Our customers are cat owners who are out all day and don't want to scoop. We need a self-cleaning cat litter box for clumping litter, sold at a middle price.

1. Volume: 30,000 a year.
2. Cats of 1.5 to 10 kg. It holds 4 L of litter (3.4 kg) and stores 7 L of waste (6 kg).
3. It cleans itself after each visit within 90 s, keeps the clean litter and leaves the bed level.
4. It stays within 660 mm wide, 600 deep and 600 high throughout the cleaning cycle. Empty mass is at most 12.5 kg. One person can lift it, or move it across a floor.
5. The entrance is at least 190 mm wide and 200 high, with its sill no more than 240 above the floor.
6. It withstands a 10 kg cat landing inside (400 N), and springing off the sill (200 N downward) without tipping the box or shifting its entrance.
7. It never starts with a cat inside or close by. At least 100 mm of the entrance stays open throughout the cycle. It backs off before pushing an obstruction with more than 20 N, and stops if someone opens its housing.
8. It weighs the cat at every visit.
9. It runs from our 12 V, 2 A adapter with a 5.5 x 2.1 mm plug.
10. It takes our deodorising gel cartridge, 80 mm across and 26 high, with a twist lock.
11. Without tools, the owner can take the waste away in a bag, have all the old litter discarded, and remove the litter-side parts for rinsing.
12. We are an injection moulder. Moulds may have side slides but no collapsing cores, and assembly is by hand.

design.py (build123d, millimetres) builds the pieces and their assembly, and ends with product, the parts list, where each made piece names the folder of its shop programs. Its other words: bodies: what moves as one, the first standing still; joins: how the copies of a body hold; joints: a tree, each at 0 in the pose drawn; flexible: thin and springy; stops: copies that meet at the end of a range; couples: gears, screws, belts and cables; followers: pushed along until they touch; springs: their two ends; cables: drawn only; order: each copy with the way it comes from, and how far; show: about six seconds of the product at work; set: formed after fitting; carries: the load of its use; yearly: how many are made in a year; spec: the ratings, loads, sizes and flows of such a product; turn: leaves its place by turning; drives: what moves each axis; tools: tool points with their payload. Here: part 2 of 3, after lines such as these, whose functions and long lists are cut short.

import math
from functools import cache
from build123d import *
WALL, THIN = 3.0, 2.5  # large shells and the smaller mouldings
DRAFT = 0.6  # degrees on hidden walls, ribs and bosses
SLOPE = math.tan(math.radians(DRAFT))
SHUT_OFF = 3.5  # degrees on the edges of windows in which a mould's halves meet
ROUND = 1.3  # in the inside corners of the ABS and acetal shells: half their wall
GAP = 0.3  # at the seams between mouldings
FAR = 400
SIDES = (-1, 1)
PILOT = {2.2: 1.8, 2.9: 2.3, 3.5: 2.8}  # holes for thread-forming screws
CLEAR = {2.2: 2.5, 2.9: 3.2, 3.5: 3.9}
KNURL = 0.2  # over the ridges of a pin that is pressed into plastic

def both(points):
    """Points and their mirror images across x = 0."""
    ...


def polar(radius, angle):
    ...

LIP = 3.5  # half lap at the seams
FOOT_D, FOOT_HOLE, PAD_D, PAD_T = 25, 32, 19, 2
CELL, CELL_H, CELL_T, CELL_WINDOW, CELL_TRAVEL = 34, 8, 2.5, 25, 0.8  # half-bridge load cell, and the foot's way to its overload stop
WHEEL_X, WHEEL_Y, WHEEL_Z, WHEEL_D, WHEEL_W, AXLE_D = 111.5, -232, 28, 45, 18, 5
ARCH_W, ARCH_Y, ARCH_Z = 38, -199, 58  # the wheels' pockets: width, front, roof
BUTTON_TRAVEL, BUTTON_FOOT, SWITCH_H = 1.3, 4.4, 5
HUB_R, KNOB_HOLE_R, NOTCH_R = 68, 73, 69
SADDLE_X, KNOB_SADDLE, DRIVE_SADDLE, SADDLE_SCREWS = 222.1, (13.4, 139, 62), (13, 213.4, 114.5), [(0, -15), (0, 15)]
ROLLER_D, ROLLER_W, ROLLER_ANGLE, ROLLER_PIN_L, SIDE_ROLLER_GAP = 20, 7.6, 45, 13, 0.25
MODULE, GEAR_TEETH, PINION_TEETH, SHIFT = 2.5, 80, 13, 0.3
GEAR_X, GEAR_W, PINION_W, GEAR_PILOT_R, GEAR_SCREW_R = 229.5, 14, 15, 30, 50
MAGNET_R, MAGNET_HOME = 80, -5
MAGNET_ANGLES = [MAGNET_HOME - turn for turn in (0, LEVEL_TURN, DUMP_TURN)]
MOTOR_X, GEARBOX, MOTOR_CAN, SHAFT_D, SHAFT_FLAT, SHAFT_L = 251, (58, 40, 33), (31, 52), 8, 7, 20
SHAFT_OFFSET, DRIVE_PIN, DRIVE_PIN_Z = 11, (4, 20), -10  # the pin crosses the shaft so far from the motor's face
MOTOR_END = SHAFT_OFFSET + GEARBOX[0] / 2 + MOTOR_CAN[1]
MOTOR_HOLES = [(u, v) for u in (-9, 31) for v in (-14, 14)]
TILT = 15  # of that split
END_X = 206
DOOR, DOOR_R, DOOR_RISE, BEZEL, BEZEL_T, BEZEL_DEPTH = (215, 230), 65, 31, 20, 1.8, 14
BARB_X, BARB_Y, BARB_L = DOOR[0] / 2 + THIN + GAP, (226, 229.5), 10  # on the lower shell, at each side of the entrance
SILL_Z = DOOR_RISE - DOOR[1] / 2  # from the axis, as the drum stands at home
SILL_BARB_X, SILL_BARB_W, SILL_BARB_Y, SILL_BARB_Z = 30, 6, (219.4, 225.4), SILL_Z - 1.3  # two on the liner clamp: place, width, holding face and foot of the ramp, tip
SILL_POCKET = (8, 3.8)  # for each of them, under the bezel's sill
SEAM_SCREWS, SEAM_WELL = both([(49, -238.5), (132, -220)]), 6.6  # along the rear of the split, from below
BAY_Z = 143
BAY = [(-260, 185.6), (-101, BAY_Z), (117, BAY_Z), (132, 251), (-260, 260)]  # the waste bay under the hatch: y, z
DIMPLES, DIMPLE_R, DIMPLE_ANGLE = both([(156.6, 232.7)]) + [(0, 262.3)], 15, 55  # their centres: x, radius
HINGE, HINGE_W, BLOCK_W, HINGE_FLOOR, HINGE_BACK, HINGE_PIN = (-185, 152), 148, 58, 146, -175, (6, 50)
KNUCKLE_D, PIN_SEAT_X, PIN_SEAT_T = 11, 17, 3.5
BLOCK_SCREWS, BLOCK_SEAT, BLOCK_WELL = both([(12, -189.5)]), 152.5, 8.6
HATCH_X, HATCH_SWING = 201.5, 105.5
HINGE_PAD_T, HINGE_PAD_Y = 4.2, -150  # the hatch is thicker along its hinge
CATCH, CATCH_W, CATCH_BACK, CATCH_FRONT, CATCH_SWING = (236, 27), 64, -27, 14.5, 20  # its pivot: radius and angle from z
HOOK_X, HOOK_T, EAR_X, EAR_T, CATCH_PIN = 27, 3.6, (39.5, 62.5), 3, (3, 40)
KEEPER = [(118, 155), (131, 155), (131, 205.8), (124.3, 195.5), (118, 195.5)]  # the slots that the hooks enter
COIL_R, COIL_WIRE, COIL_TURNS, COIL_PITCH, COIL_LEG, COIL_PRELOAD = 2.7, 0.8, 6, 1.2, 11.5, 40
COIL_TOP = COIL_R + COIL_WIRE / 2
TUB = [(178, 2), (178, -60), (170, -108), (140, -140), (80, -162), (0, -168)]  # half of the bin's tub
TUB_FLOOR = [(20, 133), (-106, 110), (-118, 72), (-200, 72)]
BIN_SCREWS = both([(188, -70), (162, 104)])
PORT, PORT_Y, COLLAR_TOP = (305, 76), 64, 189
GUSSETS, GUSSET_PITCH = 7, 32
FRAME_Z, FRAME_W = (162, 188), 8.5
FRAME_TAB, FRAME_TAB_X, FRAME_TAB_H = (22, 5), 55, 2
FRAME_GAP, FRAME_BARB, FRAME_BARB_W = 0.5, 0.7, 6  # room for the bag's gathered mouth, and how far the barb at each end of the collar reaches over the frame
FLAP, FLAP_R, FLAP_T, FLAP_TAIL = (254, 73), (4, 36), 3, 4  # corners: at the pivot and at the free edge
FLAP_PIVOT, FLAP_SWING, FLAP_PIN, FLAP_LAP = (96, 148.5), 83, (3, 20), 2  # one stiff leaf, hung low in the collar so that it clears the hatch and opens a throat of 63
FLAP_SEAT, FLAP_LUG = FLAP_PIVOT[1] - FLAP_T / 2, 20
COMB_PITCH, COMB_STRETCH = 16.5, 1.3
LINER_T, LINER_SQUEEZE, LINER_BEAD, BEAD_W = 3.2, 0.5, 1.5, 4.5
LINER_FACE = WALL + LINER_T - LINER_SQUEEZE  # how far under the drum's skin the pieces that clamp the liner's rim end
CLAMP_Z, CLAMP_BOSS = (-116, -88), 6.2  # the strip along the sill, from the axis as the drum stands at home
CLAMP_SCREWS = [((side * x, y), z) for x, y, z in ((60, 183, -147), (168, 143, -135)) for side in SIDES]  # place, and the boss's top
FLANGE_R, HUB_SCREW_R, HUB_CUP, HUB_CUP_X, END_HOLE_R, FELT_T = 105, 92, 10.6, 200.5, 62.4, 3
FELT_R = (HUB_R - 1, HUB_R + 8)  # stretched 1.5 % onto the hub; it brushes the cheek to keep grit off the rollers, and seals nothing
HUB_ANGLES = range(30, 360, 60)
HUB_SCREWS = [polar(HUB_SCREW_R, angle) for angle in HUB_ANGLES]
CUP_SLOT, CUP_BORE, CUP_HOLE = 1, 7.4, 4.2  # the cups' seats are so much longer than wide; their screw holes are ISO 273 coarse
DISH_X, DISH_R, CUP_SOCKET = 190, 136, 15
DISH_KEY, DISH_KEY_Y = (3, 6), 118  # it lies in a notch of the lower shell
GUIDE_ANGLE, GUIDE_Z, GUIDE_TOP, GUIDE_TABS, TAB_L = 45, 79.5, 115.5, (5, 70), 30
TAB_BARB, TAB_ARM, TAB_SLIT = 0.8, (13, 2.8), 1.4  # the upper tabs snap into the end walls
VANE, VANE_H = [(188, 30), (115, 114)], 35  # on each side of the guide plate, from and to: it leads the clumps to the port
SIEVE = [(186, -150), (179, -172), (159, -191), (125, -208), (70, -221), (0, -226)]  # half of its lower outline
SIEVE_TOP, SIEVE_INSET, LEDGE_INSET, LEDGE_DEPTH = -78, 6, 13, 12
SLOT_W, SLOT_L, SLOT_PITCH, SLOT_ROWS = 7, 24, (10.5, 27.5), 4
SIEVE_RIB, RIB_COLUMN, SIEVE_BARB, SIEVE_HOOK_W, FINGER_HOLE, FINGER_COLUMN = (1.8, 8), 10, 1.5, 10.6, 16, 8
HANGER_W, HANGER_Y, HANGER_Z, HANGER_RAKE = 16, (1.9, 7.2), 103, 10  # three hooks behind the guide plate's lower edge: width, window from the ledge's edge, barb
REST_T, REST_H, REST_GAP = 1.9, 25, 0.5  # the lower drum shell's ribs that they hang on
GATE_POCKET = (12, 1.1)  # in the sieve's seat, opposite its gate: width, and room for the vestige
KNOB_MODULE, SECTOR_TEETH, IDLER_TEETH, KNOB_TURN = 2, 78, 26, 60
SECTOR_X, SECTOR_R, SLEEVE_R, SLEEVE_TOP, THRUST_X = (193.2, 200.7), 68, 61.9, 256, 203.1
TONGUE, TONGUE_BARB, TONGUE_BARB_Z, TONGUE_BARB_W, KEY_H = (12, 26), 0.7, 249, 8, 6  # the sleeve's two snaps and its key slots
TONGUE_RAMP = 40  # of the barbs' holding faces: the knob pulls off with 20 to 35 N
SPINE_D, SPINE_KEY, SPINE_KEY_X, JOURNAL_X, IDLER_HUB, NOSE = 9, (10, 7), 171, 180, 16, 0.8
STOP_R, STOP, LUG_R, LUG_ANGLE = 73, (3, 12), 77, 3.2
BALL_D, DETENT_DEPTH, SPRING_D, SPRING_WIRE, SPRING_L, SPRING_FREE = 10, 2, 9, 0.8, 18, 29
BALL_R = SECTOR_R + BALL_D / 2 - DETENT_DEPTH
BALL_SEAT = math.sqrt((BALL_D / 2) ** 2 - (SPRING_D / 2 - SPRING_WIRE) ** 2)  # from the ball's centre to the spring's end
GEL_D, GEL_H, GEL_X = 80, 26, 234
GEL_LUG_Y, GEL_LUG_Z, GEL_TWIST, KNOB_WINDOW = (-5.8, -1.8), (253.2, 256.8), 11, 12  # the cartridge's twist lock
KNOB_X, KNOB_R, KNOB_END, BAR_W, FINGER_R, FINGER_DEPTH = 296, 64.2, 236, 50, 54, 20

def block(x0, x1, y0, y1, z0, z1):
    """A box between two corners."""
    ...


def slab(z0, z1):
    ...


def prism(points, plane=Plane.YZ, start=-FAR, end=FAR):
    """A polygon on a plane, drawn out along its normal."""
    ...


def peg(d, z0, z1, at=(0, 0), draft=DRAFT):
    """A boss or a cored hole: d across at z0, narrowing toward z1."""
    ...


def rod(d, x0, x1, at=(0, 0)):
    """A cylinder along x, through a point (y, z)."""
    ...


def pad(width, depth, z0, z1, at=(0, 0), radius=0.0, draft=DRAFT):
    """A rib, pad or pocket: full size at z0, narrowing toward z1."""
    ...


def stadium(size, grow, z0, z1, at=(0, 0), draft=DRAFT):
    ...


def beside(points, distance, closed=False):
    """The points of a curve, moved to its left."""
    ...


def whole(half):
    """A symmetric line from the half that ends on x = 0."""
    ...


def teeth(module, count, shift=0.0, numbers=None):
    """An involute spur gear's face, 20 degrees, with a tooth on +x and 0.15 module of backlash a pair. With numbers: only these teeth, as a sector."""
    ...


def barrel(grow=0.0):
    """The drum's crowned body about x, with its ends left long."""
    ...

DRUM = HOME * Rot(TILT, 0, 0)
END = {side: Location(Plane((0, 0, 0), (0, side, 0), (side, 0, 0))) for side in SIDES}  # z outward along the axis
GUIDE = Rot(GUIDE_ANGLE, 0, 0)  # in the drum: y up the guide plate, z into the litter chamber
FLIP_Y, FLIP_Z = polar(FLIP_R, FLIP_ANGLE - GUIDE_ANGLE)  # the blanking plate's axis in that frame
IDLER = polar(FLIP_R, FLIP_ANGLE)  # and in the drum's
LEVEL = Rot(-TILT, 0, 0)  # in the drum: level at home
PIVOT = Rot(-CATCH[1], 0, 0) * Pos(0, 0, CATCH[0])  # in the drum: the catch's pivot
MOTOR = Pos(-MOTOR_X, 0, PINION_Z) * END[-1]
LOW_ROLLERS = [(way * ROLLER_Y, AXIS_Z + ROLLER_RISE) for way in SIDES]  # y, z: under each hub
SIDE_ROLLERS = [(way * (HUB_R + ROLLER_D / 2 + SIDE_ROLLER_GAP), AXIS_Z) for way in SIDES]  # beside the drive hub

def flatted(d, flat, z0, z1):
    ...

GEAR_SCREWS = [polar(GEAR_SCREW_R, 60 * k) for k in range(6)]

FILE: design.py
GEAR_DOWEL = polar(GEAR_SCREW_R, 90)
MAGNETS = [polar(MAGNET_R, 180 + TILT - angle) for angle in MAGNET_ANGLES]
GEAR_RIM = MODULE * (GEAR_TEETH / 2 - 1.25 - SHIFT) - 3.2
GEAR_PHASE = (TILT - 90) % (360 / GEAR_TEETH)  # a tooth points down at home


def make_drum_gear():
    with BuildPart() as gear:
        with BuildSketch():
            add(teeth(MODULE, GEAR_TEETH, -SHIFT), rotation=GEAR_PHASE)
        extrude(amount=GEAR_W)
        add(peg(2 * GEAR_RIM, GEAR_W, WALL), mode=Mode.SUBTRACT)
        with PolarLocations((GEAR_RIM + GEAR_PILOT_R + 2) / 2, 12, 15):
            add(pad(GEAR_RIM - GEAR_PILOT_R, 2, WALL - 1, GEAR_W - 4))
        add([peg(2 * GEAR_PILOT_R + 5.4, WALL - 1, GEAR_W - 3)] + [peg(13.4, WALL - 1, GEAR_W, at) for at in MAGNETS])
        add([peg(10.2, GEAR_W, GEAR_W - 3, at, 0) + peg(8.4, GEAR_W, WALL, at) for at in MAGNETS], mode=Mode.SUBTRACT)
        add([peg(2 * GEAR_PILOT_R + 0.9, GEAR_W, 0), peg(4.3, 0, WALL, GEAR_DOWEL, 0)] + [peg(CLEAR[3.5], 0, WALL, at, 0) for at in GEAR_SCREWS], mode=Mode.SUBTRACT)
    return gear.part


# ---------------------------------------------------------------- drum


@cache
def drum_body(inset=0.0):
    """The drum as a solid. Outside its ends are flat; inside they lean away from the split."""
    x, lean = END_X - inset * THIN / WALL, SLOPE * 300 * min(inset / WALL, 1)
    ends = prism([(-x + lean, -300), (x - lean, -300), (x, 0), (x - lean, 300), (-x + lean, 300), (-x, 0)], Plane.XZ)
    return (barrel(-inset) & ends).solid()


def bay(grow=0.0):
    """All that lies above the deck of the waste bay, across the whole drum."""
    outline = Wire.make_polygon(BAY)
    return Solid.extrude(Plane.YZ.offset(-FAR) * Face(outline.offset_2d(grow, Kind.INTERSECTION) if grow else outline), (2 * FAR, 0, 0))


def hinge_bay(grow=0.0):
    return pad(HINGE_W + 2 * grow + 1, 60, 190, HINGE_FLOOR - grow, (0, HINGE_BACK + grow - 29.5))


def doorway(grow, draft=0.0):
    """The entrance's outline, drawn through the front of the drum as it stands at home."""
    return Rot(-90, 0, 0) * pad(DOOR[0] + 2 * grow, DOOR[1] + 2 * grow, 270, 150, (0, -DOOR_RISE), DOOR_R + grow, draft)


def cup_slots(width, z0, z1, draft=DRAFT):
    """Radial slots round a hub's cups: their flanks centre it and take its torque, however acetal and PP have shrunk."""
    return [pad(width + CUP_SLOT, width, z0, z1, (HUB_SCREW_R, 0), width / 2, draft).rotate(Axis.Z, angle) for angle in HUB_ANGLES]


def cup_holes(side):
    return [END[side] * slot for slot in cup_slots(HUB_CUP + 0.3, END_X + 1, END_X - 6, 0)]


def drum_openings():
    return [LEVEL * doorway(THIN + GAP), rod(2 * END_HOLE_R, -FAR, FAR), *cup_holes(-1), *cup_holes(1)]


@cache
def tub(grow=0.0):
    """The sunk part of the waste bin."""
    with BuildPart() as body:
        for z, lean in ((200, 1.5), (60, -2)):
            line = beside(whole(TUB), grow + lean)
            line[0], line[-1] = ((x, TUB[0][1] + grow + lean) for x, _ in (line[0], line[-1]))
            with BuildSketch(Plane.XY.offset(z)):
                with BuildLine():
                    Spline(line)
                    Line(line[-1], line[0])
                make_face()
        loft(ruled=True)
        add(prism([(y, z - grow) for y, z in TUB_FLOOR[:1]] + [(y + grow, z - grow) for y, z in TUB_FLOOR[1:]] + [(-200, 199), (20, 199)]), mode=Mode.INTERSECT)
    return body.solid()


@cache
def upper_room(inset):
    return (drum_body(inset) - bay(inset) - hinge_bay(inset)).solids().sort_by(SortBy.VOLUME)[-1]


def keeper_slots():
    return [prism(KEEPER, Plane.YZ, side * HOOK_X - 3, side * HOOK_X + 3) for side in SIDES]


def make_upper_drum_shell():
    with BuildPart() as room:
        add(upper_room(WALL))
        add([peg(6.2, BAY_Z - 1, BAY_Z - 9.5, at) for at in BIN_SCREWS] + [peg(7.4, HINGE_FLOOR - 1, HINGE_FLOOR - 13, at) for at in BLOCK_SCREWS], mode=Mode.SUBTRACT)
        add([pad(2, 40, HINGE_FLOOR - 1, HINGE_FLOOR - 12, (x, HINGE_BACK - 18)) for x, _ in BLOCK_SCREWS], mode=Mode.SUBTRACT)  # they tie those bosses to the skin
        add([peg(5.6, 0, 90, at, -DRAFT) for at in SEAM_SCREWS] + [pad(1.8, 12, 0, 70, (x, y - 6), draft=-DRAFT) for x, y in SEAM_SCREWS], mode=Mode.SUBTRACT)
    with BuildPart() as shell:
        add(drum_body() & slab(GAP, FAR))
        add([bay(), hinge_bay()], mode=Mode.SUBTRACT)
        add(room.part, mode=Mode.SUBTRACT)
        add(drum_body(WALL / 2 - 0.1) & slab(-1, LIP), mode=Mode.SUBTRACT)  # the seam screws draw this rebate down on the lower shell's lip
        add(drum_openings() + keeper_slots(), mode=Mode.SUBTRACT)
        add([tub(0.4) & slab(BAY_Z - 6, FAR), stadium(PORT, 0, BAY_Z - 6, BAY_Z + 1, (0, PORT_Y), 0)], mode=Mode.SUBTRACT)
        add([peg(PILOT[2.9], BAY_Z, BAY_Z - 8, at, 0) for at in BIN_SCREWS] + [peg(PILOT[3.5], HINGE_FLOOR, HINGE_FLOOR - 11, at, 0) for at in BLOCK_SCREWS], mode=Mode.SUBTRACT)
        add([peg(PILOT[2.9], LIP, LIP + 22, at, 0) for at in SEAM_SCREWS], mode=Mode.SUBTRACT)
        with Locations([(x, *polar(r, DIMPLE_ANGLE)) for x, r in DIMPLES]):
            Sphere(DIMPLE_R, mode=Mode.SUBTRACT)
    return shell.part


def seam_wells(grow=0.0):
    return [peg(SEAM_WELL + 2 * grow, LIP - THIN + grow, -100, at, -DRAFT) for at in SEAM_SCREWS]


def hanger_rest(frame):
    """A rib behind the liner, on which a hook of the guide plate comes down."""
    y, z = hanger_face(HANGER_Z)
    tip = (GUIDE * frame * Pos(0, y, z - GAP)).position
    under_barb = prism([(y + REST_GAP, 0), *[(u, v - GAP) for u, v in (under_hanger(REST_GAP), under_hanger(REST_H))], (y + REST_H, 0)])
    return pad(REST_T, REST_H, tip.Z - REST_H, tip.Z + 1, (tip.X, tip.Y + REST_GAP - REST_H / 2)) & (GUIDE * frame * under_barb)


def make_lower_drum_shell():
    with BuildPart() as room:
        add(drum_body(WALL))
        add([peg(CLAMP_BOSS, z, z - 25, at, -DRAFT) for at, z in CLAMP_SCREWS] + seam_wells(THIN), mode=Mode.SUBTRACT)
        add([hanger_rest(frame) for frame in hangers()], mode=Mode.SUBTRACT)
        add([pad(6.6, 30, -90, 0, (side * BARB_X, BARB_Y[0] + 9)) for side in SIDES], mode=Mode.SUBTRACT)
    with BuildPart() as shell:
        add(drum_body() & slab(-FAR, LIP))
        add(room.part, mode=Mode.SUBTRACT)
        add(slab(0, LIP + 1) - drum_body(WALL / 2 + 0.1), mode=Mode.SUBTRACT)
        add(drum_openings() + seam_wells(), mode=Mode.SUBTRACT)
        add([peg(CLEAR[2.9], 0, LIP, at, 0) for at in SEAM_SCREWS] + [peg(PILOT[2.9], z, z - 8, at, 0) for at, z in CLAMP_SCREWS], mode=Mode.SUBTRACT)
        add([pad(20, DISH_KEY[0] + 0.1, -DISH_KEY[1], LIP, (side * END_X, DISH_KEY_Y), draft=-DRAFT) for side in SIDES], mode=Mode.SUBTRACT)
        barb = [(BARB_X + 1, BARB_Y[0]), (BARB_X - 1.1, BARB_Y[0]), (BARB_X - 1.1, BARB_Y[0] + 0.6), (BARB_X, BARB_Y[1]), (BARB_X + 1, BARB_Y[1])]
        add([prism([(side * x, y) for x, y in barb], Plane.XY, -BARB_L, 0) for side in SIDES])
    return shell.part


def liner_reach(less=0.0):
    """The liner runs from the sill to behind the guide plate, and up under the rims of both end walls. less: without so much of these last three edges."""
    behind_sill = LEVEL * slab(-FAR, CLAMP_Z[1] - THIN - 0.5) + block(-FAR, FAR, -FAR, 0, -FAR, -16)
    return (behind_sill & (GUIDE * slab(-FAR, GUIDE_Z + THIN + 0.5 + BEAD_W - less))) - rod(2 * (DISH_R - THIN - 0.5 - BEAD_W + less), -2 * FAR, 2 * FAR)


def make_liner():
    """Its whole rim is clamped to the shell. A bead lies behind the guide plate and the end walls; the clamp's four bosses pass through the front edge, high above the litter."""
    with BuildPart() as liner:
        add(drum_body(WALL + 0.04) & liner_reach())
        add(drum_body(WALL + LINER_T + LINER_BEAD), mode=Mode.SUBTRACT)
        add(drum_body(WALL + LINER_T) & Pos(0, 0, 0.01) * liner_reach(BEAD_W), mode=Mode.SUBTRACT)
        add([peg(CLAMP_BOSS - 0.3, z + 10, z - 25, at, 0) for at, z in CLAMP_SCREWS], mode=Mode.SUBTRACT)
    return liner.part


def sill_barb(side):
    """A ramp on the liner clamp's lip. The bezel's sill rides over it and drops behind its upright face."""
    (face, foot), lip = SILL_BARB_Y, CLAMP_Z[1]
    outline = LEVEL * prism([(face, lip - 10), (face, SILL_BARB_Z), (face + 0.6, SILL_BARB_Z), (foot, lip), (foot, lip - 1)])
    root = outline.bounding_box()
    return outline & pad(SILL_BARB_W, FAR, root.min.Z, root.max.Z + 1, (side * SILL_BARB_X, face))


def make_liner_clamp():
    """A strip under the sill, from one end wall to the other. It squeezes the liner's front edge, its lip covers it, and its two barbs hold the bezel's sill."""
    low, high = CLAMP_Z
    with BuildPart() as clamp:
        add(drum_body(WALL + 0.2) & LEVEL * block(-FAR, FAR, 0, FAR, low, high))
        add(drum_body(LINER_FACE + THIN), mode=Mode.SUBTRACT)
        add([peg(CLAMP_BOSS + 2 * THIN, z + THIN, z - 25, at, -DRAFT) for at, z in CLAMP_SCREWS] + [sill_barb(side) for side in SIDES])
        add(LEVEL * slab(-FAR, high - THIN) - drum_body(LINER_FACE), mode=Mode.SUBTRACT)
        add([rod(2 * DISH_R + 1, -FAR, FAR), block(-FAR, FAR, 197, FAR, -FAR, 0)], mode=Mode.SUBTRACT)  # the flat in its middle takes the gate
        add([peg(CLAMP_BOSS + 0.5, z, z - 25, at, -DRAFT) for at, z in CLAMP_SCREWS] + [peg(CLEAR[2.9], z, z + THIN, at, 0) for at, z in CLAMP_SCREWS], mode=Mode.SUBTRACT)
    return clamp.part


def barb_pocket(side):
    """The recess in the bezel's side that a barb snaps into."""
    return Rot(TILT, 0, 0) * block(side * (BARB_X - 1.4), side * FAR, BARB_Y[0] - 0.1, BARB_Y[1] + 0.2, -BARB_L - 0.5, 0.5)


def sill_pocket(side):
    """The recess under the bezel's sill that a barb of the liner clamp snaps into; it widens downward."""
    return pad(*SILL_POCKET, SILL_BARB_Z + GAP, SILL_Z - 2 * BEZEL, (side * SILL_BARB_X, SILL_BARB_Y[0] - 0.05 + SILL_POCKET[1] / 2), draft=-DRAFT)


def make_bezel():
    with BuildPart() as bezel:
        add(doorway(BEZEL, -DRAFT) & barrel(BEZEL_T))
        add(barrel(0.05), mode=Mode.SUBTRACT)
        add((doorway(THIN + GAP, DRAFT) & barrel(1)) - barrel(-BEZEL_DEPTH))
        add([doorway(0.4, DRAFT)] + [pocket(side) for pocket in (barb_pocket, sill_pocket) for side in SIDES], mode=Mode.SUBTRACT)
    return bezel.part


def circle_at(body, radius, z):
    """The round edge about z that lies nearest to this radius and height."""
    return body.edges().filter_by(GeomType.CIRCLE).sort_by(lambda edge: math.hypot(edge.radius - radius, edge.arc_center.Z - z))[0]


def hub(length):
    """A flange with six cups that key into both shells, and the journal; z runs outward from the drum's middle."""
    top = END_X + THIN
    with BuildPart() as body:
        with BuildSketch(Plane.XY.offset(END_X)):
            Circle(FLANGE_R)
        extrude(amount=THIN)
        add(peg(2 * (HUB_R + math.tan(math.radians(0.5)) * (SADDLE_X - ROLLER_W / 2 - END_X)), END_X, length, draft=0.5))
        fillet(circle_at(body, HUB_R, top), ROUND)
        add([peg(HUB_CUP, END_X, HUB_CUP_X, at) for at in HUB_SCREWS])
        add([peg(CUP_BORE, top, HUB_CUP_X + 2, at) + peg(CUP_HOLE, top, HUB_CUP_X, at, 0) for at in HUB_SCREWS], mode=Mode.SUBTRACT)
    return body.part


def make_knob_hub():
    with BuildPart() as body:
        add(hub(KNOB_X - 0.5))
        add(peg(2 * (KNOB_R + 1.2), END_X, KNOB_X, draft=0.5), mode=Mode.SUBTRACT)
        fillet(circle_at(body, KNOB_R, END_X), ROUND + THIN)
        chamfer(body.edges().group_by(Axis.Z)[-1], 0.6)
    return body.part


def make_drive_hub():
    floor = GEAR_X - WALL
    with BuildPart() as body:
        add(hub(GEAR_X))
        add(peg(2 * (HUB_R - WALL), END_X, floor), mode=Mode.SUBTRACT)
        fillet(circle_at(body, HUB_R - WALL, END_X), ROUND + THIN)
        fillet([circle_at(body, HUB_R - WALL, floor), circle_at(body, HUB_R, GEAR_X)], ROUND)  # the outer one stays off the rollers' track
        add([peg(7.2, floor + 1, GEAR_X - 13, at) for at in GEAR_SCREWS])
        add([peg(2 * GEAR_PILOT_R, GEAR_X, GEAR_X + 4) - peg(2 * GEAR_PILOT_R - 4, GEAR_X + 4, GEAR_X), peg(4, GEAR_X, GEAR_X + WALL, GEAR_DOWEL)])
        add([peg(PILOT[3.5], GEAR_X, GEAR_X - 11, at, 0) for at in GEAR_SCREWS], mode=Mode.SUBTRACT)
    return body.part


def make_felt_ring():
    with BuildPart() as ring:
        with BuildSketch():
            Circle(FELT_R[1])
            Circle(FELT_R[0], mode=Mode.SUBTRACT)
        extrude(amount=FELT_T)
    return ring.part


def dish(side):
    """An end wall of the cat's room. Its six sockets take the hub's cups and clamp the two shells to the hub's flange; its rim clamps the liner, and a key sets its angle."""
    floor, frame = DISH_X + THIN, END[side].inverse()
    with BuildPart() as body:
        add(peg(2 * DISH_R, DISH_X, END_X, draft=-DRAFT))
        add(peg(2 * (DISH_R - THIN) + 0.4, END_X, floor), mode=Mode.SUBTRACT)
        add([socket - seat for socket, seat in zip(cup_slots(CUP_SOCKET, floor - 1, END_X), cup_slots(HUB_CUP + 0.4, END_X, floor - 1))])
        add(frame * drum_body(WALL), mode=Mode.INTERSECT)
        add(frame * (Pos(0, 0, 0.5) * liner_reach() - drum_body(LINER_FACE)), mode=Mode.SUBTRACT)
        add([peg(7.6, floor - 1, HUB_CUP_X, at) for at in HUB_SCREWS] + [pad(*DISH_KEY, floor - 1, END_X - 0.5, (side * DISH_KEY_Y, -DISH_KEY[1] / 2))])
        add([peg(PILOT[3.5], HUB_CUP_X, floor - 0.5, at, 0) for at in HUB_SCREWS], mode=Mode.SUBTRACT)
        add([frame * GUIDE * block(-FAR, FAR, y - TAB_L / 2 - 0.2, y + TAB_L / 2 + 0.2, GUIDE_Z - 0.1, GUIDE_Z + THIN + 0.1) for y in GUIDE_TABS], mode=Mode.SUBTRACT)
    return body.part


def make_drive_end_wall():
    with BuildPart() as wall:
        add(dish(-1))
        add(peg(SPINE_D + 5, DISH_X + 1, SECTOR_X[1], (-IDLER[0], IDLER[1])))
        add(peg(SPINE_D + 0.5, DISH_X, SECTOR_X[1] - 2, (-IDLER[0], IDLER[1])), mode=Mode.SUBTRACT)
    return wall.part


SECTOR_SPAN = range(24, 43)  # the teeth that the knob's turn uses
SECTOR_ENDS = [360 / SECTOR_TEETH * k + way * (LUG_ANGLE + 2.4) for k, way in zip((SECTOR_SPAN[0], SECTOR_SPAN[-1]), SIDES)]  # the lugs' outer faces


def make_knob_end_wall():
    """It also carries the knob's sleeve, the blanking plate's gear, the detent and the two stops, and lets the gel breathe."""
    floor, seat = DISH_X + THIN, BALL_R + BALL_SEAT + SPRING_L
    with BuildPart() as wall:
        add(dish(1))
        add(peg(2 * (SLEEVE_R - THIN - 0.3), floor - 1, SECTOR_X[1]) - peg(2 * (SLEEVE_R - 2 * THIN), SECTOR_X[1], floor))
        add([pad(*STOP, floor - 1, SECTOR_X[1], (STOP_R, way * (STOP[1] / 2 + 0.02))).rotate(Axis.Z, angle) for way, angle in zip(SIDES, (SECTOR_ENDS[0], SECTOR_ENDS[1] + KNOB_TURN))])
        add(pad(seat + 2.2 - SECTOR_R - 1, BALL_D + 5, floor - 1, END_X - WALL, ((seat + 2.2 + SECTOR_R + 1) / 2, 0)))
        add(pad(40, BALL_D + 0.7, END_X, floor, (seat - 20 + 0.14, 0)) - peg(2 * SECTOR_R, floor, END_X, draft=0), mode=Mode.SUBTRACT)
        with BuildSketch(Plane.XY.offset(DISH_X)):
            with Locations(IDLER):
                Circle(IDLER_HUB / 2 + 0.2)
            with PolarLocations(35, 24):
                SlotOverall(22, 2.6)
        extrude(amount=THIN, mode=Mode.SUBTRACT)
    return wall.part


def sleeve_radius(z):
    return SLEEVE_R - SLOPE * (z - SECTOR_X[0] - 1)


def key_slots(width=2.9):
    return pad(width, 2 * FAR, SLEEVE_TOP, SLEEVE_TOP - KEY_H).rotate(Axis.Z, -TILT)


def make_knob_sleeve():
    """A gear sector on a tube that the knob plugs onto, and two tongues that snap into it; two notches take the detent's ball."""
    low, high = SECTOR_X
    r, z = sleeve_radius(TONGUE_BARB_Z), TONGUE_BARB_Z
    ramp = TONGUE_BARB / math.tan(math.radians(TONGUE_RAMP))
    barb = [(r - 1, z), (r, z), (r + TONGUE_BARB, z + ramp), (r + TONGUE_BARB, z + 2), (r - 0.3, z + 6), (r - 1, z + 6)]
    with BuildPart() as sleeve:
        with BuildSketch(Plane.XY.offset(low)):
            Circle(SECTOR_R)
            add(teeth(KNOB_MODULE, SECTOR_TEETH, numbers=SECTOR_SPAN))
            for start in (SECTOR_ENDS[0], SECTOR_ENDS[1] - LUG_ANGLE):
                Polygon((0, 0), polar(LUG_R, start), polar(LUG_R, start + LUG_ANGLE), align=None)
            with Locations([polar(BALL_R, angle) for angle in (0, -KNOB_TURN)]):
                Circle(BALL_D / 2 + 0.02, mode=Mode.SUBTRACT)
        extrude(amount=high - low)
        add(peg(2 * (SECTOR_R - 3.1), high, low + THIN), mode=Mode.SUBTRACT)
        add(peg(2 * (SECTOR_R + 4.5), high, low + THIN) & prism([(0, 0), *[polar(2 * SECTOR_R, angle) for angle in (SECTOR_ENDS[0] + LUG_ANGLE + 2, SECTOR_ENDS[1] - LUG_ANGLE - 2)]], Plane.XY), mode=Mode.SUBTRACT)
        add(peg(2 * SLEEVE_R, low + 1, SLEEVE_TOP))
        fillet(sleeve.edges().filter_by_position(Axis.Z, low + THIN - 0.01, low + THIN + 0.01), ROUND)
        with PolarLocations((SLEEVE_R + SECTOR_R) / 2 - 1, 8, 22.5):  # thrust lugs, against the drum's end
            add(pad(SECTOR_R - SLEEVE_R, 2.2, low + 1, THRUST_X - 0.6))
        chamfer(sleeve.edges().group_by(Axis.Z)[-1], 0.6)
        add(peg(2 * (SLEEVE_R - THIN), low, SLEEVE_TOP), mode=Mode.SUBTRACT)
        add(key_slots(), mode=Mode.SUBTRACT)
        add(key_slots(6) - peg(2 * (r - ROUND + 0.2), z, SLEEVE_TOP + 1), mode=Mode.SUBTRACT)  # relief for the rounded roots of the knob's keys
        add([pad(2 * FAR, 2, SLEEVE_TOP, SLEEVE_TOP - TONGUE[1], (0, way * (TONGUE[0] / 2 + 1))) for way in SIDES], mode=Mode.SUBTRACT)
        with PolarLocations(0, 2):
            add(prism(barb, Plane.XZ, -TONGUE_BARB_W / 2, TONGUE_BARB_W / 2))
    return sleeve.part


def spine_journal(x0, x1):
    """The crossed end of the blanking plate's spine, along x."""
    half = THIN / 2
    return (block(x0, x1, -half, half, -SPINE_D, SPINE_D) + block(x0, x1, -SPINE_D, SPINE_D, -half, half)) & rod(SPINE_D, x0, x1)


def spine_key(grow, x0, x1):
    """Its driven end, with two flats."""
    d, flats = (size + 2 * grow for size in SPINE_KEY)
    return rod(d, x0, x1) & slab(-flats / 2, flats / 2)


def spine_bore():
    return END[1] * peg(3.8, SECTOR_X[1], SPINE_KEY_X + THIN)

def make_plate_gear():
    low, high = SECTOR_X
    with BuildPart() as gear:
        with BuildSketch(Plane.XY.offset(low)):
            add(teeth(KNOB_MODULE, IDLER_TEETH), rotation=180 / IDLER_TEETH)
        extrude(amount=high - low)
        add(peg(41, high, low + THIN), mode=Mode.SUBTRACT)
        add([peg(IDLER_HUB - 2, low, THRUST_X), peg(IDLER_HUB, low, DISH_X + 0.2)])
        add(END[1].inverse() * GUIDE * spine_key(-0.04, DISH_X, END_X), mode=Mode.SUBTRACT)
    return gear.part


def make_detent_spring():
    with BuildPart() as spring:
        with BuildSketch():
            Circle(SPRING_D / 2)
            Circle(SPRING_D / 2 - SPRING_WIRE, mode=Mode.SUBTRACT)
        extrude(amount=SPRING_L)
    return spring.part


def finger_recess(side, grow):
    with BuildPart() as recess:
        for z, lean in ((KNOB_X + 1, 0), (KNOB_X - FINGER_DEPTH - grow, 1)):
            with BuildSketch(Plane.XY.offset(z)) as segment:
                Circle(FINGER_R + grow - lean)
                with Locations((side * (BAR_W / 2 - grow + lean + FINGER_R), 0)):
                    Rectangle(2 * FINGER_R, 3 * FINGER_R, mode=Mode.INTERSECT)
                fillet(segment.vertices(), 5 + grow - lean)
        loft(ruled=True)
        fillet(recess.edges().group_by(Axis.Z)[0], ROUND + grow)
    return recess.solid()


def knob_window(side):
    """On one side: the skirt's window, which a tongue of the sleeve snaps into, and behind it the hooked slot for a lug of the cartridge."""
    half, (low, high) = KNOB_WINDOW / 2, GEL_LUG_Z
    cuts = block(GEL_D / 2 + 3, FAR, -half, half, TONGUE_BARB_Z, high + 0.2) + block(GEL_D / 2 - 2, FAR, -half, half, low - 0.2, high + 0.2)
    return (cuts + block(GEL_D / 2 - 2, FAR, 1.2, half, TONGUE_BARB_Z, high)).rotate(Axis.Z, 90 - 90 * side)


def make_knob():
    """A plug with a grip bar. It snaps onto the sleeve, two webs key into it, and it holds the gel cartridge."""
    under, upright = KNOB_X - THIN, Rot(0, 0, -TILT)
    with BuildPart() as knob:
        add(peg(2 * KNOB_R, KNOB_X, KNOB_END))
        fillet(knob.edges().group_by(Axis.Z)[-1], 1.2)
        add(peg(2 * sleeve_radius(KNOB_END) + 0.25, KNOB_END, under), mode=Mode.SUBTRACT)
        add([peg(GEL_D + 3.6, under + 1, GEL_X + GEL_H - 10), upright * pad(2.9, 2 * KNOB_R - 4, under + 1, SLEEVE_TOP - KEY_H) - peg(GEL_D + 1.4, GEL_X, GEL_X + GEL_H)])
        add(peg(GEL_D - 0.08, GEL_X, GEL_X + GEL_H, draft=1), mode=Mode.SUBTRACT)
        add(peg(GEL_D - 1.4, GEL_X + GEL_H, under) - upright * pad(2.9, 2 * KNOB_R, under + 1, GEL_X), mode=Mode.SUBTRACT)
        add([upright * finger_recess(side, THIN) & slab(0, under + 1) for side in SIDES])
        inside = knob.edges().filter_by_position(Axis.Z, KNOB_X - FINGER_DEPTH - 2 * WALL, under + 0.1)
        on_wall = lambda edge, r: all(abs(math.hypot(point.X, point.Y) - r) < THIN for point in edge.positions([0, 0.5, 1]))
        fillet([edge for edge in inside if edge.center().Z > under - 0.1 or on_wall(edge, GEL_D / 2) or on_wall(edge, SLEEVE_R)], ROUND)
        add([upright * finger_recess(side, 0) for side in SIDES] + [knob_window(side) for side in SIDES], mode=Mode.SUBTRACT)
    return knob.part


def sieve_face(inset):
    """The sieve's outline in the guide plate's frame."""
    line = beside(whole(SIEVE), -inset)
    with BuildSketch() as face:
        with BuildLine():
            Spline(line)
            Polyline(line[-1], (line[-1][0], SIEVE_TOP - inset), (line[0][0], SIEVE_TOP - inset), line[0])
        make_face()
    return face.face()


def sieve_body(inset0, z0, inset1, z1):
    return Solid.make_loft([(Pos(0, 0, z) * sieve_face(inset)).outer_wire() for inset, z in ((inset0, z0), (inset1, z1))], ruled=True)


def vane(side):
    (x0, y0), (x1, y1) = VANE
    rib = pad(math.hypot(x1 - x0, y1 - y0), THIN, GUIDE_Z + 1, GUIDE_Z - VANE_H, radius=1)
    return Pos(side * (x0 + x1) / 2, (y0 + y1) / 2) * Rot(0, 0, math.degrees(math.atan2(y1 - y0, side * (x1 - x0)))) * rib


def ledge_frames():
    """Frames along the ledge's lower edge, with y pointing out over the ledge."""
    edge, outside = (beside(whole(SIEVE), -inset) for inset in (LEDGE_INSET + 0.15, 0))
    return [Pos(x, y) * Rot(0, 0, math.degrees(math.atan2(x - u, v - y))) for (x, y), (u, v) in zip(edge, outside)]


def hangers():
    """The guide plate's hooks stand between those of the sieve."""
    return ledge_frames()[3:-3:2]


def hanger_face(z):
    return HANGER_Y[0] + SLOPE * (z - GUIDE_Z), z


def under_hanger(reach):
    """A point under a hook's barb, which is raked so that a load draws it in."""
    y, z = hanger_face(HANGER_Z)
    return y + reach, z - reach * math.tan(math.radians(HANGER_RAKE))


def hanger_taper():
    """The sides of a hook and its window, and their outer edge: the mould's halves shut on them."""
    return pad(HANGER_W, 2 * HANGER_Y[1], GUIDE_Z, HANGER_Z + 2 * WALL, draft=SHUT_OFF)


def hanger_window(top):
    """Under a hook's barb, so that the mould can form it. The sieve's rim covers it."""
    return prism([hanger_face(GUIDE_Z), (FAR, GUIDE_Z), (FAR, top), hanger_face(top)]) & hanger_taper()


def hanger():
    root, top, reach = GUIDE_Z + LEDGE_DEPTH - 1, HANGER_Z + 4.5, HANGER_Y[1] - HANGER_Y[0]
    return prism([(0.15, root), hanger_face(root), under_hanger(0), under_hanger(reach), (HANGER_Y[0], top), (0.35, top)]) & hanger_taper()


def make_guide_plate():
    """The wall between the cat's room and the litter chamber: clumps slide up it to the port. The sieve lies in its lower window; its lower edge is hooked to the shell and clamps the liner."""
    back, deep = GUIDE_Z + THIN, GUIDE_Z + LEDGE_DEPTH
    end, edge, (arm_l, arm_w) = DISH_X + THIN, TAB_L / 2, TAB_ARM
    barb = [(end, edge - arm_w), (end, edge), (end + 0.15, edge), (end + 0.15, edge + TAB_BARB), (end + 0.8, edge + TAB_BARB), (end + 3.5, edge - 0.6), (end + 3.5, edge - arm_w)]
    with BuildPart() as plate:
        for y, inset in ((-FAR, LINER_FACE), (GUIDE_TOP, WALL + 0.4)):
            add(block(-END_X, END_X, 0, y, GUIDE_Z, back) & GUIDE.inverse() * drum_body(inset))
        add([rod(2 * DISH_R + 1, side * (DISH_X - 0.2), side * FAR) for side in SIDES], mode=Mode.SUBTRACT)
        add([block(-end, end, y - edge, y + edge, GUIDE_Z, back) for y in GUIDE_TABS])
        for side, way in ((side, way) for side in SIDES for way in SIDES):
            add(prism([(side * x, GUIDE_TABS[1] + way * y) for x, y in barb], Plane.XY, GUIDE_Z, back))
            add([block(side * (end - arm_l), side * end, GUIDE_TABS[1] + way * y, GUIDE_TABS[1] + way * (y + TAB_SLIT), GUIDE_Z, back) for y in (edge - arm_w - TAB_SLIT, edge)], mode=Mode.SUBTRACT)
        add([block(side * (SPINE_KEY_X - 1), side * FAR, FLIP_Y - SPINE_KEY[0] / 2 - 0.4, FLIP_Y + SPINE_KEY[0] / 2 + 0.4, GUIDE_Z, back) for side in SIDES], mode=Mode.SUBTRACT)
        add([vane(side) for side in SIDES])
        add([sieve_body(SIEVE_INSET - 2.4, back - 1, SIEVE_INSET - 2.3, back + 2), sieve_body(LEDGE_INSET - 2.3, back, LEDGE_INSET - 2.1, deep)])
        add([pad(2 * DISH_X - 4, 1.8, back - 1, back + 9, (0, y)) for y in GUIDE_TABS] + [pad(1.8, 170, back - 1, back + 8, (x, -3)) for x in (-120, -40, 40, 120)])
        add([sieve_body(SIEVE_INSET - 0.3, GUIDE_Z, SIEVE_INSET - 0.25, back), sieve_body(LEDGE_INSET, GUIDE_Z, LEDGE_INSET + 0.15, deep)], mode=Mode.SUBTRACT)
        add(pad(GATE_POCKET[0], 2 * GATE_POCKET[1], GUIDE_Z, back, (0, SIEVE_TOP - SIEVE_INSET)), mode=Mode.SUBTRACT)
        add([frame * hanger_window(deep + 1) for frame in hangers()], mode=Mode.SUBTRACT)
        add([frame * hanger() for frame in hangers()])
    return plate.part


def sieve_hooks():
    """Frames on the ledge's edge, with y pointing out over the ledge, and each barb's slope: two ramped ones along the upper edge, four square ones along the lower."""
    lower = [(frame, 0) for frame in ledge_frames()[2:-2:2]]
    return [(Pos(side * RIB_COLUMN * SLOT_PITCH[0], SIEVE_TOP - LEDGE_INSET - 0.15), 1) for side in SIDES] + lower


def hook_face(z):
    return SLOPE * (z - GUIDE_Z) - 0.5, z


def hook_taper():
    """The sides of a hook and its window, and the window's outer edge: all lean, for the mould's halves shut on them."""
    return pad(SIEVE_HOOK_W, 16, GUIDE_Z, GUIDE_Z + 2 * LEDGE_DEPTH, (0, SIEVE_BARB + 1 - 8), draft=SHUT_OFF)


def hook_window(top):
    """Under a barb of the sieve, so that the mould can form it."""
    return prism([hook_face(GUIDE_Z), (FAR, GUIDE_Z), (FAR, top), hook_face(top)]) & hook_taper()


def sieve_hook(ramp):
    root, deep = GUIDE_Z + THIN - 1, GUIDE_Z + LEDGE_DEPTH + 0.1
    tip = deep + ramp * SIEVE_BARB
    return prism([(-2.3, root), hook_face(root), hook_face(deep - 0.4 * ramp), (SIEVE_BARB, tip), (SIEVE_BARB - 0.02, tip + 0.6), (-0.9, tip + 5), (-1.9, tip + 5)]) & hook_taper()


def make_sieve():
    """Ribbed on its back. The lower hooks are square; the upper two are ramped and let go at 45 N on a finger hole, so that it comes out and the chamber can be rinsed."""
    back, deep = GUIDE_Z + THIN, GUIDE_Z + LEDGE_DEPTH
    field, (rib_t, rib_h) = sieve_face(LEDGE_INSET + 4), SIEVE_RIB
    zigzag = [(-2, -SLOT_L / 2), (-2, -3), (2, 3), (2, SLOT_L / 2)]
    slot = [(x + SLOT_W / 2, y) for x, y in zigzag] + [(x - SLOT_W / 2, y) for x, y in zigzag[::-1]]
    rows = [SIEVE_TOP - LEDGE_INSET - 5 - SLOT_L / 2 - SLOT_PITCH[1] * row for row in range(SLOT_ROWS)]
    grid = [(SLOT_PITCH[0] * column, y) for y in rows for column in range(-15, 16) if column % RIB_COLUMN and (y < rows[0] or abs(abs(column) - FINGER_COLUMN) > 1)]
    with BuildPart() as sieve:
        add([pad(FAR, rib_t, back - 1, back + rib_h, (0, y + SLOT_PITCH[1] / 2)) for y in rows[1:]])
        add([pad(rib_t, FAR, back - 1, back + rib_h - 1, (way * RIB_COLUMN * SLOT_PITCH[0], SIEVE[0][1])) for way in (-1, 0, 1)])
        add(sieve_body(LEDGE_INSET + 5, back - 2, LEDGE_INSET + 5.5, deep), mode=Mode.INTERSECT)
        add(sieve_body(SIEVE_INSET, GUIDE_Z, SIEVE_INSET + 0.05, back))
        add([hook * hook_window(back) for hook, _ in sieve_hooks()], mode=Mode.SUBTRACT)
        add([hook * sieve_hook(ramp) for hook, ramp in sieve_hooks()])
        with BuildSketch(Plane.XY.offset(GUIDE_Z)):
            with Locations([(x, y) for x, y in grid if all(field.is_inside((x + u, y + v, 0)) for u, v in (slot[0], slot[3], slot[4], slot[7]))]):
                Polygon(*slot, align=None)
            with Locations(both([(FINGER_COLUMN * SLOT_PITCH[0], rows[0])])):
                Circle(FINGER_HOLE / 2)
        extrude(amount=THIN, mode=Mode.SUBTRACT)
    return sieve.part


def make_blanking_plate():
    """Parked flat on the guide plate, with a wedge for a nose that the clumps slide over; half a turn lays it over the sieve. The origin is on its axis."""
    half, cell, width = THIN / 2, 36, SIEVE[0][0]
    turned, root = Rot(0, 0, 180) * Pos(0, -FLIP_Y, 0), FLIP_Y - SIEVE_TOP
    with BuildPart() as plate:
        add(turned * sieve_body(0, half, 0, -half))
        add(prism([(-0.7, half), (-0.7, half - NOSE), (root, -half), (root + 1, -half), (root + 1, half)], Plane.YZ, 1 - width, width - 1))
        add([spine_key(0, SPINE_KEY_X, SECTOR_X[1]), spine_journal(-JOURNAL_X, 2.5 - SECTOR_X[1])])
        add([block(side * x, side * (width - 1), 0, root, -half, half) for side, x in zip(SIDES, (JOURNAL_X, SPINE_KEY_X))])
        add(spine_bore(), mode=Mode.SUBTRACT)
        with BuildSketch(Plane.XY.offset(-half)):
            with Locations([(cell * column, cell * (row + 0.8)) for row in range(3) for column in range(-4, 5) if (row + column) % 2 == 0]):
                Rectangle(cell - 2, cell - 2)
                with GridLocations(cell / 2 - 1.7, cell / 2 - 1.7, 2, 2):
                    Rectangle(cell / 2 - 3.2, cell / 2 - 3.2, mode=Mode.SUBTRACT)
        extrude(amount=0.3, mode=Mode.SUBTRACT)
    return plate.part


# ---------------------------------------------------------------- waste bin and hatch


def flap_pin_holes():
    return [rod(FLAP_PIN[0] - 0.04, side * 126, side * 160, FLAP_PIVOT) for side in SIDES]


def flap_face(inset):
    """The flap's outline, from its pivot."""
    with BuildSketch() as face:
        with Locations((0, FLAP_TAIL - FLAP[1] / 2)):
            Rectangle(FLAP[0] - 2 * inset, FLAP[1] - 2 * inset)
        for end, radius in zip((-1, 0), FLAP_R):
            fillet(face.vertices().group_by(Axis.Y)[end], max(radius - inset, 1))
    return face.face()


def collar(z):
    """How far the collar's outer face stands from the port."""
    return WALL - SLOPE * (z - BAY_Z - THIN + 1)


def make_waste_bin():
    """A tub with a flange on the deck, and the collar round the port, with the flap's seat in it and a ramped barb at each end for the bag frame."""
    top, port, rear = BAY_Z + THIN, (0, PORT_Y), PORT_Y - PORT[1] / 2
    end, z, reach = PORT[0] / 2 + collar(FRAME_Z[1]), FRAME_Z[1], FRAME_GAP + FRAME_BARB
    barb = [(end - 1.9, z - FRAME_GAP), (end, z - FRAME_GAP + 0.1), (end + reach, z + FRAME_BARB + 0.1), (end + reach, z + 1.3), (end - 0.7, z + 5), (end - 1.8, z + 5)]
    with BuildPart() as bin_:
        add(bay() & hatch_body(WALL + 2) & block(-FAR, FAR, HINGE_BACK + 2, BAY[2][0] - 3, 0, FAR))
        add([prism([(side * 166, 115), (side * 194, 75), (side * 210, 115)], Plane.XY) for side in SIDES], mode=Mode.SUBTRACT)
        add(tub())
        add(bay(-THIN), mode=Mode.SUBTRACT)
        add(tub(-THIN), mode=Mode.SUBTRACT)
        add(stadium(PORT, WALL, top - 1, COLLAR_TOP, port))
        gusset = [(rear - 1, top - 1), (rear - 1, FRAME_Z[0]), (rear - 15, FRAME_Z[0]), (rear - 19, top - 1)]
        with GridLocations(GUSSET_PITCH, 0, GUSSETS, 1):
            add(prism(gusset) & pad(2.2, FAR, top - 2, FRAME_Z[0] + 1))
        add([pad(2.2, FRAME_W + 1, top - 1, FRAME_Z[0], (side * FRAME_TAB_X, rear + PORT[1] + WALL + FRAME_W / 2 - 1)) for side in SIDES])  # under the hatch's props
        add(stadium(PORT, 0.5, COLLAR_TOP, FLAP_SEAT, port), mode=Mode.SUBTRACT)
        with BuildSketch(Plane.XY.offset(BAY_Z)):
            with Locations((0, FLAP_PIVOT[0])):
                add(flap_face(FLAP_LAP))
                Rectangle(FLAP[0] + 1, 2 * FLAP_TAIL + 4)
            with Locations(port):
                SlotOverall(*PORT, mode=Mode.INTERSECT)
        extrude(amount=FLAP_SEAT - BAY_Z, mode=Mode.SUBTRACT)
        add([Pos(*port) * prism([(side * x, z) for x, z in barb], Plane.XZ, -FRAME_BARB_W / 2, FRAME_BARB_W / 2) for side in SIDES])
        add([peg(CLEAR[2.9], BAY_Z, top, at, 0) for at in BIN_SCREWS] + flap_pin_holes(), mode=Mode.SUBTRACT)
    return bin_.part


def make_bag_frame():
    """The ring that snaps over the collar and traps the bag's mouth on it. Lifting a lug draws that end over its barb; the hatch's props stand on its two tabs."""
    (low, high), end = FRAME_Z, PORT[0] / 2 + WALL + FRAME_W
    with BuildPart() as frame:
        add(stadium(PORT, WALL + FRAME_W, low, high, draft=1.5))
        fillet(frame.edges().group_by(Axis.Z)[-1], 1.5)
        add([pad(9, 24, low, high - 6.5, (side * end, 0), 2.5, 1.5) for side in SIDES])
        add([pad(*FRAME_TAB, high - 1, high + FRAME_TAB_H, (side * FRAME_TAB_X, PORT[1] / 2 + WALL + 3.5), 1) for side in SIDES])
        add(stadium(PORT, WALL + FRAME_W - 2.2, low, high - 2.2, draft=1.5) - stadium(PORT, collar(high) + FRAME_GAP + 2, high, high - 9), mode=Mode.SUBTRACT)
        add([pad(8, 19.6, low, high - 8.7, (side * (end - 1.7), 0), 1, 1.5) for side in SIDES] + [stadium(PORT, collar(low) + FRAME_GAP, low, high)], mode=Mode.SUBTRACT)
    return frame.part


def make_port_flap():
    """It lies on its seat by its own weight, and falls open along the collar's front wall when the drum is upside down. The origin is on its pivot."""
    half, end, centre = FLAP_T / 2, FLAP[0] / 2, FLAP_TAIL - FLAP[1] / 2
    wall = PORT_Y + PORT[1] / 2 + 0.25 - FLAP_PIVOT[0]
    stop_y, stop_z = polar(1, FLAP_SWING)
    across = COMB_PITCH - 1.3
    cell = [(across / math.sqrt(3) * u, across / math.sqrt(3) * v * COMB_STRETCH) for u, v in (polar(1, 30 + 60 * k) for k in range(6))]
    row_pitch = COMB_PITCH * math.sqrt(3) / 2 * COMB_STRETCH
    with BuildPart() as flap:
        with BuildSketch():
            add(flap_face(0))
        extrude(amount=half, both=True)
        with BuildSketch(Plane.XY.offset(half)):
            with Locations([(COMB_PITCH * (column + row % 2 / 2), centre + row_pitch * (row - 1.5)) for row in range(4) for column in range(-7, 8 - row % 2)]):
                Polygon(*cell, align=None)
            add(flap_face(5), mode=Mode.INTERSECT)
        extrude(amount=-1, mode=Mode.SUBTRACT)
        add([rod(6.4, side * (end - 10), side * end) for side in SIDES])
        add([pad(8, 2, 0, (wall + (FLAP_LUG - 1) * stop_y) / stop_z, (side * 55, -FLAP_LUG)) for side in SIDES])
        add([rod(FLAP_PIN[0] + 0.25, side * (end - 8), side * FAR) for side in SIDES], mode=Mode.SUBTRACT)
    return flap.part


def along_knuckle(side, section, flare=0.0):
    """A section about the hinge's axis, lofted along a knuckle; it is given by how far it leans toward the hatch's curved edge. flare: the slope of its two ends."""
    ends = [(BLOCK_W / 2 + 0.5, 1.4, -flare), (HINGE_W / 2 - 0.5, 6, flare)]
    return Solid.make_loft([Wire.make_polygon([(side * (x + slope * v), HINGE[0] + u, HINGE[1] + v) for u, v in section(lean)]) for x, lean, slope in ends], ruled=True)


def knuckle(side):
    web = along_knuckle(side, lambda lean: ((1, 0), (5.4, 0), (4.6 + lean, 17), (lean - 0.2, 17)))
    return rod(KNUCKLE_D, side * (BLOCK_W / 2 + 0.5), side * (HINGE_W / 2 - 0.5), HINGE) + (web & barrel(-0.3))


def catch_notch():
    return PIVOT * block(-CATCH_W / 2 - 0.4, CATCH_W / 2 + 0.4, CATCH_BACK - 0.6, 40, 0, 20)


def hatch_body(inset):
    """The barrel with narrower ends, which pass between the side covers."""
    x = HATCH_X - inset
    return barrel(-inset) & prism([(-x, 130), (x, 130), (x - 2, 260), (2 - x, 260)], Plane.XZ)


def make_hatch():
    with BuildPart() as hatch:
        add(hatch_body(0) & bay(-GAP - 0.1))
        add(hatch_body(THIN) - (pad(HINGE_W + 8, 100, 260, 140, (0, HINGE_PAD_Y - 50)) - barrel(-HINGE_PAD_T)), mode=Mode.SUBTRACT)
        add([knuckle(side) for side in SIDES])
        add([catch_notch(), rod(HINGE_PIN[0] + 0.25, -FAR, FAR, HINGE)], mode=Mode.SUBTRACT)
    return hatch.part


def make_hinge_block():
    """A cap on the drum's ledge, which stops the open hatch; each hinge pin is pressed through its side and into a rib."""
    middle = (0, HINGE_BACK - 21)
    with BuildPart() as room:
        add(pad(BLOCK_W - 2 * PIN_SEAT_T, 40 - 2 * THIN, HINGE_FLOOR, 170, middle) & barrel(-THIN))
        add([bay(WALL + THIN)] + [peg(BLOCK_WELL + 3, 170, BLOCK_SEAT - THIN, at) + peg(7.2, BLOCK_SEAT, HINGE_FLOOR - 1, at) for at in BLOCK_SCREWS], mode=Mode.SUBTRACT)
        add([pad(PIN_SEAT_T, 60, HINGE_FLOOR - 1, 170, (side * (PIN_SEAT_X + PIN_SEAT_T / 2), HINGE[0]), draft=-DRAFT) for side in SIDES], mode=Mode.SUBTRACT)
    with BuildPart() as body:
        add(pad(BLOCK_W, 40, HINGE_FLOOR, 170, middle) & barrel())
        add([bay(WALL), *room.solids()], mode=Mode.SUBTRACT)
        add([peg(BLOCK_WELL, 170, BLOCK_SEAT, at) + peg(CLEAR[3.5], HINGE_FLOOR, BLOCK_SEAT, at, 0) for at in BLOCK_SCREWS], mode=Mode.SUBTRACT)
        add([rod(HINGE_PIN[0] - 0.04, side * (PIN_SEAT_X - 0.2), side * FAR, HINGE) for side in SIDES], mode=Mode.SUBTRACT)
    return body.part


def under_hatch(depth):
    """The drum's body at some depth below its skin, seen from the catch's pivot."""
    return Pos(0, 0, -CATCH[0]) * barrel(-depth)


HOOK = [(-6, 10), (-4.5, -3), (-1, -5), (23.5, -10.3), (26.2, -4), (24.7, -1), (22.95, -1), (22.45, -5.8), (20.3, -5.8), (14.1, 10)]  # y, z from the pivot; the load on its barb points at the pivot
EAR = [(-14, 10), (-14, 2), (-3, -4.5), (10, -4.5), (10, -0.5), (5, 1.3), (4.5, 10)]  # its toe stops the catch
PROP = [(-14, 10), (-14, 2), (-3, -4.5), (7, -18.8), (9.8, -17.4), *EAR[4:]]  # the outer ears reach down to the bag frame
WING = (9.4, 12)  # the springs' legs press under these arms


def make_catch():
    """Pressing its finger recess swings both hooks out of the drum's slots. The origin is on its pivot."""
    with BuildPart() as catch:
        add(pad(CATCH_W, CATCH_FRONT - CATCH_BACK, 6, 13, (0, (CATCH_FRONT + CATCH_BACK) / 2), 1.5) & under_hatch(0))
        add(under_hatch(THIN), mode=Mode.SUBTRACT)
        add(pad(2 * HOOK_X, 18.6, 10, 6, (0, 4.5), 2))
        for side in SIDES:
            add(prism(HOOK) & pad(HOOK_T, 80, 10, -10, (side * HOOK_X, 0), draft=0.5) & under_hatch(1))
            add(block(side * HOOK_X, side * (EAR_X[1] - 4), *WING, COIL_TOP, 10) & under_hatch(THIN))
        add(pad(2 * HOOK_X - HOOK_T + 1.4, 14.4, 13, 8.2, (0, 4.5), 1.5, 4), mode=Mode.SUBTRACT)
        add([block(x - 0.8, x + 0.8, CATCH_BACK, CATCH_BACK + 5, 0, 13) for x in (-17, -13, 13, 17)], mode=Mode.SUBTRACT)
        add(rod(CATCH_PIN[0] + 0.2, -FAR, FAR), mode=Mode.SUBTRACT)
    return catch.part


def make_hatch_frame():
    """A rib welded under the hatch's free edge, with four ears for the catch's pins. Two of them prop that edge, so that it can't sink and slip its hooks. The origin is on the catch's pivot."""
    with BuildPart() as frame:
        add(block(-150, 150, -15, -8, -40, 12) - under_hatch(2 * THIN + 0.3))
        for side in SIDES:
            add([prism(ear) & pad(EAR_T, 80, 10, -20, (side * x, 0), draft=0.5) for ear, x in zip((EAR, PROP), EAR_X)])
            add(block(side * EAR_X[0], side * EAR_X[1], -12, -8.5, COIL_TOP, 7))
        add(under_hatch(THIN), mode=Mode.INTERSECT)
        add(rod(CATCH_PIN[0] - 0.04, -EAR_X[1] - 5, EAR_X[1] + 5), mode=Mode.SUBTRACT)
    return frame.part


def catch_coil():
    length = COIL_TURNS * COIL_PITCH
    return Edge.make_helix(COIL_PITCH, length, COIL_R, lefthand=True).moved(Location(Plane((-length / 2, 0, 0), (0, 0, 1), (1, 0, 0))))


def make_catch_spring():
    """A torsion spring along x, with both legs at the top of its coil."""
    coil = catch_coil()
    with BuildPart() as spring:
        with BuildSketch(Plane(coil @ 0, z_dir=coil % 0)):
            Circle(COIL_WIRE / 2)
        sweep(path=coil, is_frenet=True)
        add([Solid.make_cylinder(COIL_WIRE / 2 - 0.01, COIL_LEG + 0.1, Plane(coil @ end - Vector(0, 0.1 * side, 0), z_dir=(0, side, 0))) for end, side in enumerate(SIDES)])
    return spring.part


# ---------------------------------------------------------------- bought parts


def screw(d, length, head_d, head_h, point):
    with BuildPart() as part:
        with BuildSketch(Plane.XZ):
            Polygon((0, -length), (d / 2 - min(point, 0.4 * d), -length), (d / 2, point - length), (d / 2, 0), (head_d / 2, 0), (head_d / 2, 0.55 * head_h),
                    (head_d / 3, head_h), (0, head_h), align=None)
        revolve()
        with BuildSketch(Plane.XY.offset(head_h)):
            Rectangle(0.5 * head_d, 0.12 * head_d)
            Rectangle(0.12 * head_d, 0.5 * head_d)
        extrude(amount=-0.5 * head_h, mode=Mode.SUBTRACT)
    return part.part


def make_tapping_screw(d, length):
    return screw(d, length, 1.89 * d, 0.83 * d, 0.8 * d)


def make_disc(d, height, edge):
    """A dowel pin or a magnet, standing on z = 0."""
    with BuildPart() as part:
        Cylinder(d / 2, height, align=(Align.CENTER, Align.CENTER, Align.MIN))
        chamfer(part.edges().filter_by(GeomType.CIRCLE), edge)
    return part.part


def make_knurled_pin(d, length, knurl):
    """It stands on z = 0; the straight knurl is at its upper end."""
    with BuildPart() as pin:
        add(make_disc(d, length, 0.3))
        with BuildSketch(Plane.XY.offset(length - 0.3)):
            Polygon(*[polar(d / 2 + (KNURL / 2 if k % 2 else -KNURL), 15 * k) for k in range(24)], align=None)
        extrude(amount=0.3 - knurl)
    return pin.part


def make_cartridge():
    with BuildPart() as cup:
        add(peg(GEL_D, 0, GEL_H, draft=1))
        chamfer(cup.edges().filter_by(GeomType.CIRCLE), 0.6)
        with PolarLocations(0, 2):
            add(block(GEL_D / 2 - 2, GEL_D / 2 + 1.2, *GEL_LUG_Y, *(z - GEL_X for z in GEL_LUG_Z)))
    return cup.part


def make_pad():
    with BuildPart() as part:
        Cone(PAD_D / 2 - 1.5, PAD_D / 2, PAD_T, align=(Align.CENTER, Align.CENTER, Align.MAX))
    return part.part


def make_load_cell():
    """A frame, a tongue with the gauges, and a bridge with the button; the frame's seat is z = 0."""
    with BuildPart() as cell:
        with BuildSketch():
            RectangleRounded(CELL, CELL, 4)
            RectangleRounded(CELL - 8, CELL - 8, 3, mode=Mode.SUBTRACT)
            RectangleRounded(CELL - 13, CELL - 13, 2)
            with Locations((CELL / 2 - 6, 0)):
                Rectangle(8, 7)
        extrude(amount=-CELL_T)
        add([block(-5, 5, -10, 10, -CELL_T, 2 - CELL_H), peg(5, 2 - CELL_H, -CELL_H, draft=15)])
    return cell.part


def make_gearmotor():
    length, width, depth = GEARBOX
    with BuildPart() as motor:
        with BuildSketch():
            with Locations((SHAFT_OFFSET, 0)):
                RectangleRounded(length, width, 4)
        extrude(amount=depth)
        add(rod(MOTOR_CAN[0], length / 2, MOTOR_END, (0, 16)))
        add([peg(4, 0, 8, at, 0) for at in MOTOR_HOLES] + [peg(SHAFT_D + 0.1, 0, 20, draft=0)], mode=Mode.SUBTRACT)
    return motor.part


def make_motor_shaft():
    with BuildPart() as shaft:
        add([peg(SHAFT_D, 19.9, -5, draft=0), flatted(SHAFT_D, SHAFT_FLAT, -SHAFT_L, -5)])
        add(rod(DRIVE_PIN[0] + 0.02, -SHAFT_D, SHAFT_D, (0, DRIVE_PIN_Z)).rotate(Axis.Z, 90), mode=Mode.SUBTRACT)
    return shaft.part


def make_jack():
    with BuildPart() as jack:
        with BuildSketch(Plane.XZ):
            Polygon((0, -13), (3.25, -13), (3.25, -8), (4, -8), (4, 0), (5, 0), (5, 2), (2.85, 2), (2.85, -7), (1.05, -7), (1.05, 0.5), (0, 0.5), align=None)
        revolve()
    return jack.part


def make_jack_nut():
    with BuildPart() as nut:
        with BuildSketch():
            RegularPolygon(6.5, 6, major_radius=False)
            Circle(4, mode=Mode.SUBTRACT)
        extrude(amount=4)
    return nut.part


def make_switch():
    with BuildPart() as body:
        add(block(-3, 3, -3, 3, 0, SWITCH_H - BUTTON_TRAVEL))
        add(peg(3.1, 1, SWITCH_H, draft=0), mode=Mode.SUBTRACT)
    return body.part


def make_switch_plunger():
    with BuildPart() as plunger:
        add(peg(3, 1 + BUTTON_TRAVEL, SWITCH_H, draft=0))
    return plunger.part


# ---------------------------------------------------------------- assembly

UPWARD = Rot(180, 0, 0)  # a screw that is driven from below
ALONG_X = Rot(0, 90, 0)
KNOB_END_AT, DRIVE_END_AT = DRUM * END[1], DRUM * END[-1]
ROLLERS = [Pos(side * SADDLE_X, *at) for side in SIDES for at in LOW_ROLLERS] + [Pos(-SADDLE_X, *at) for at in SIDE_ROLLERS]
SHAFT_AT = MOTOR * Rot(0, 0, (90 - 180 / PINION_TEETH) % (360 / PINION_TEETH))  # a gap points up at home
PINS = {"Axle": (AXLE_D, ARCH_W - 2, 3), "Roller pin": (AXLE_D, ROLLER_PIN_L, 2), "Hinge pin": (*HINGE_PIN, 12), "Catch pin": (*CATCH_PIN, 4), "Flap pin": (*FLAP_PIN, 7)}  # diameter, length, knurl
BALL_AT = KNOB_END_AT * Pos(BALL_R, 0, DISH_X + THIN + 0.2 + BALL_D / 2)
SPRING_AT = BALL_AT * ALONG_X * Pos(0, 0, BALL_SEAT)
FLIP_AT = DRUM * GUIDE * Pos(0, FLIP_Y, FLIP_Z)
FLAP_AT = DRUM * Pos(0, *FLAP_PIVOT)
CATCH_AT = DRUM * PIVOT
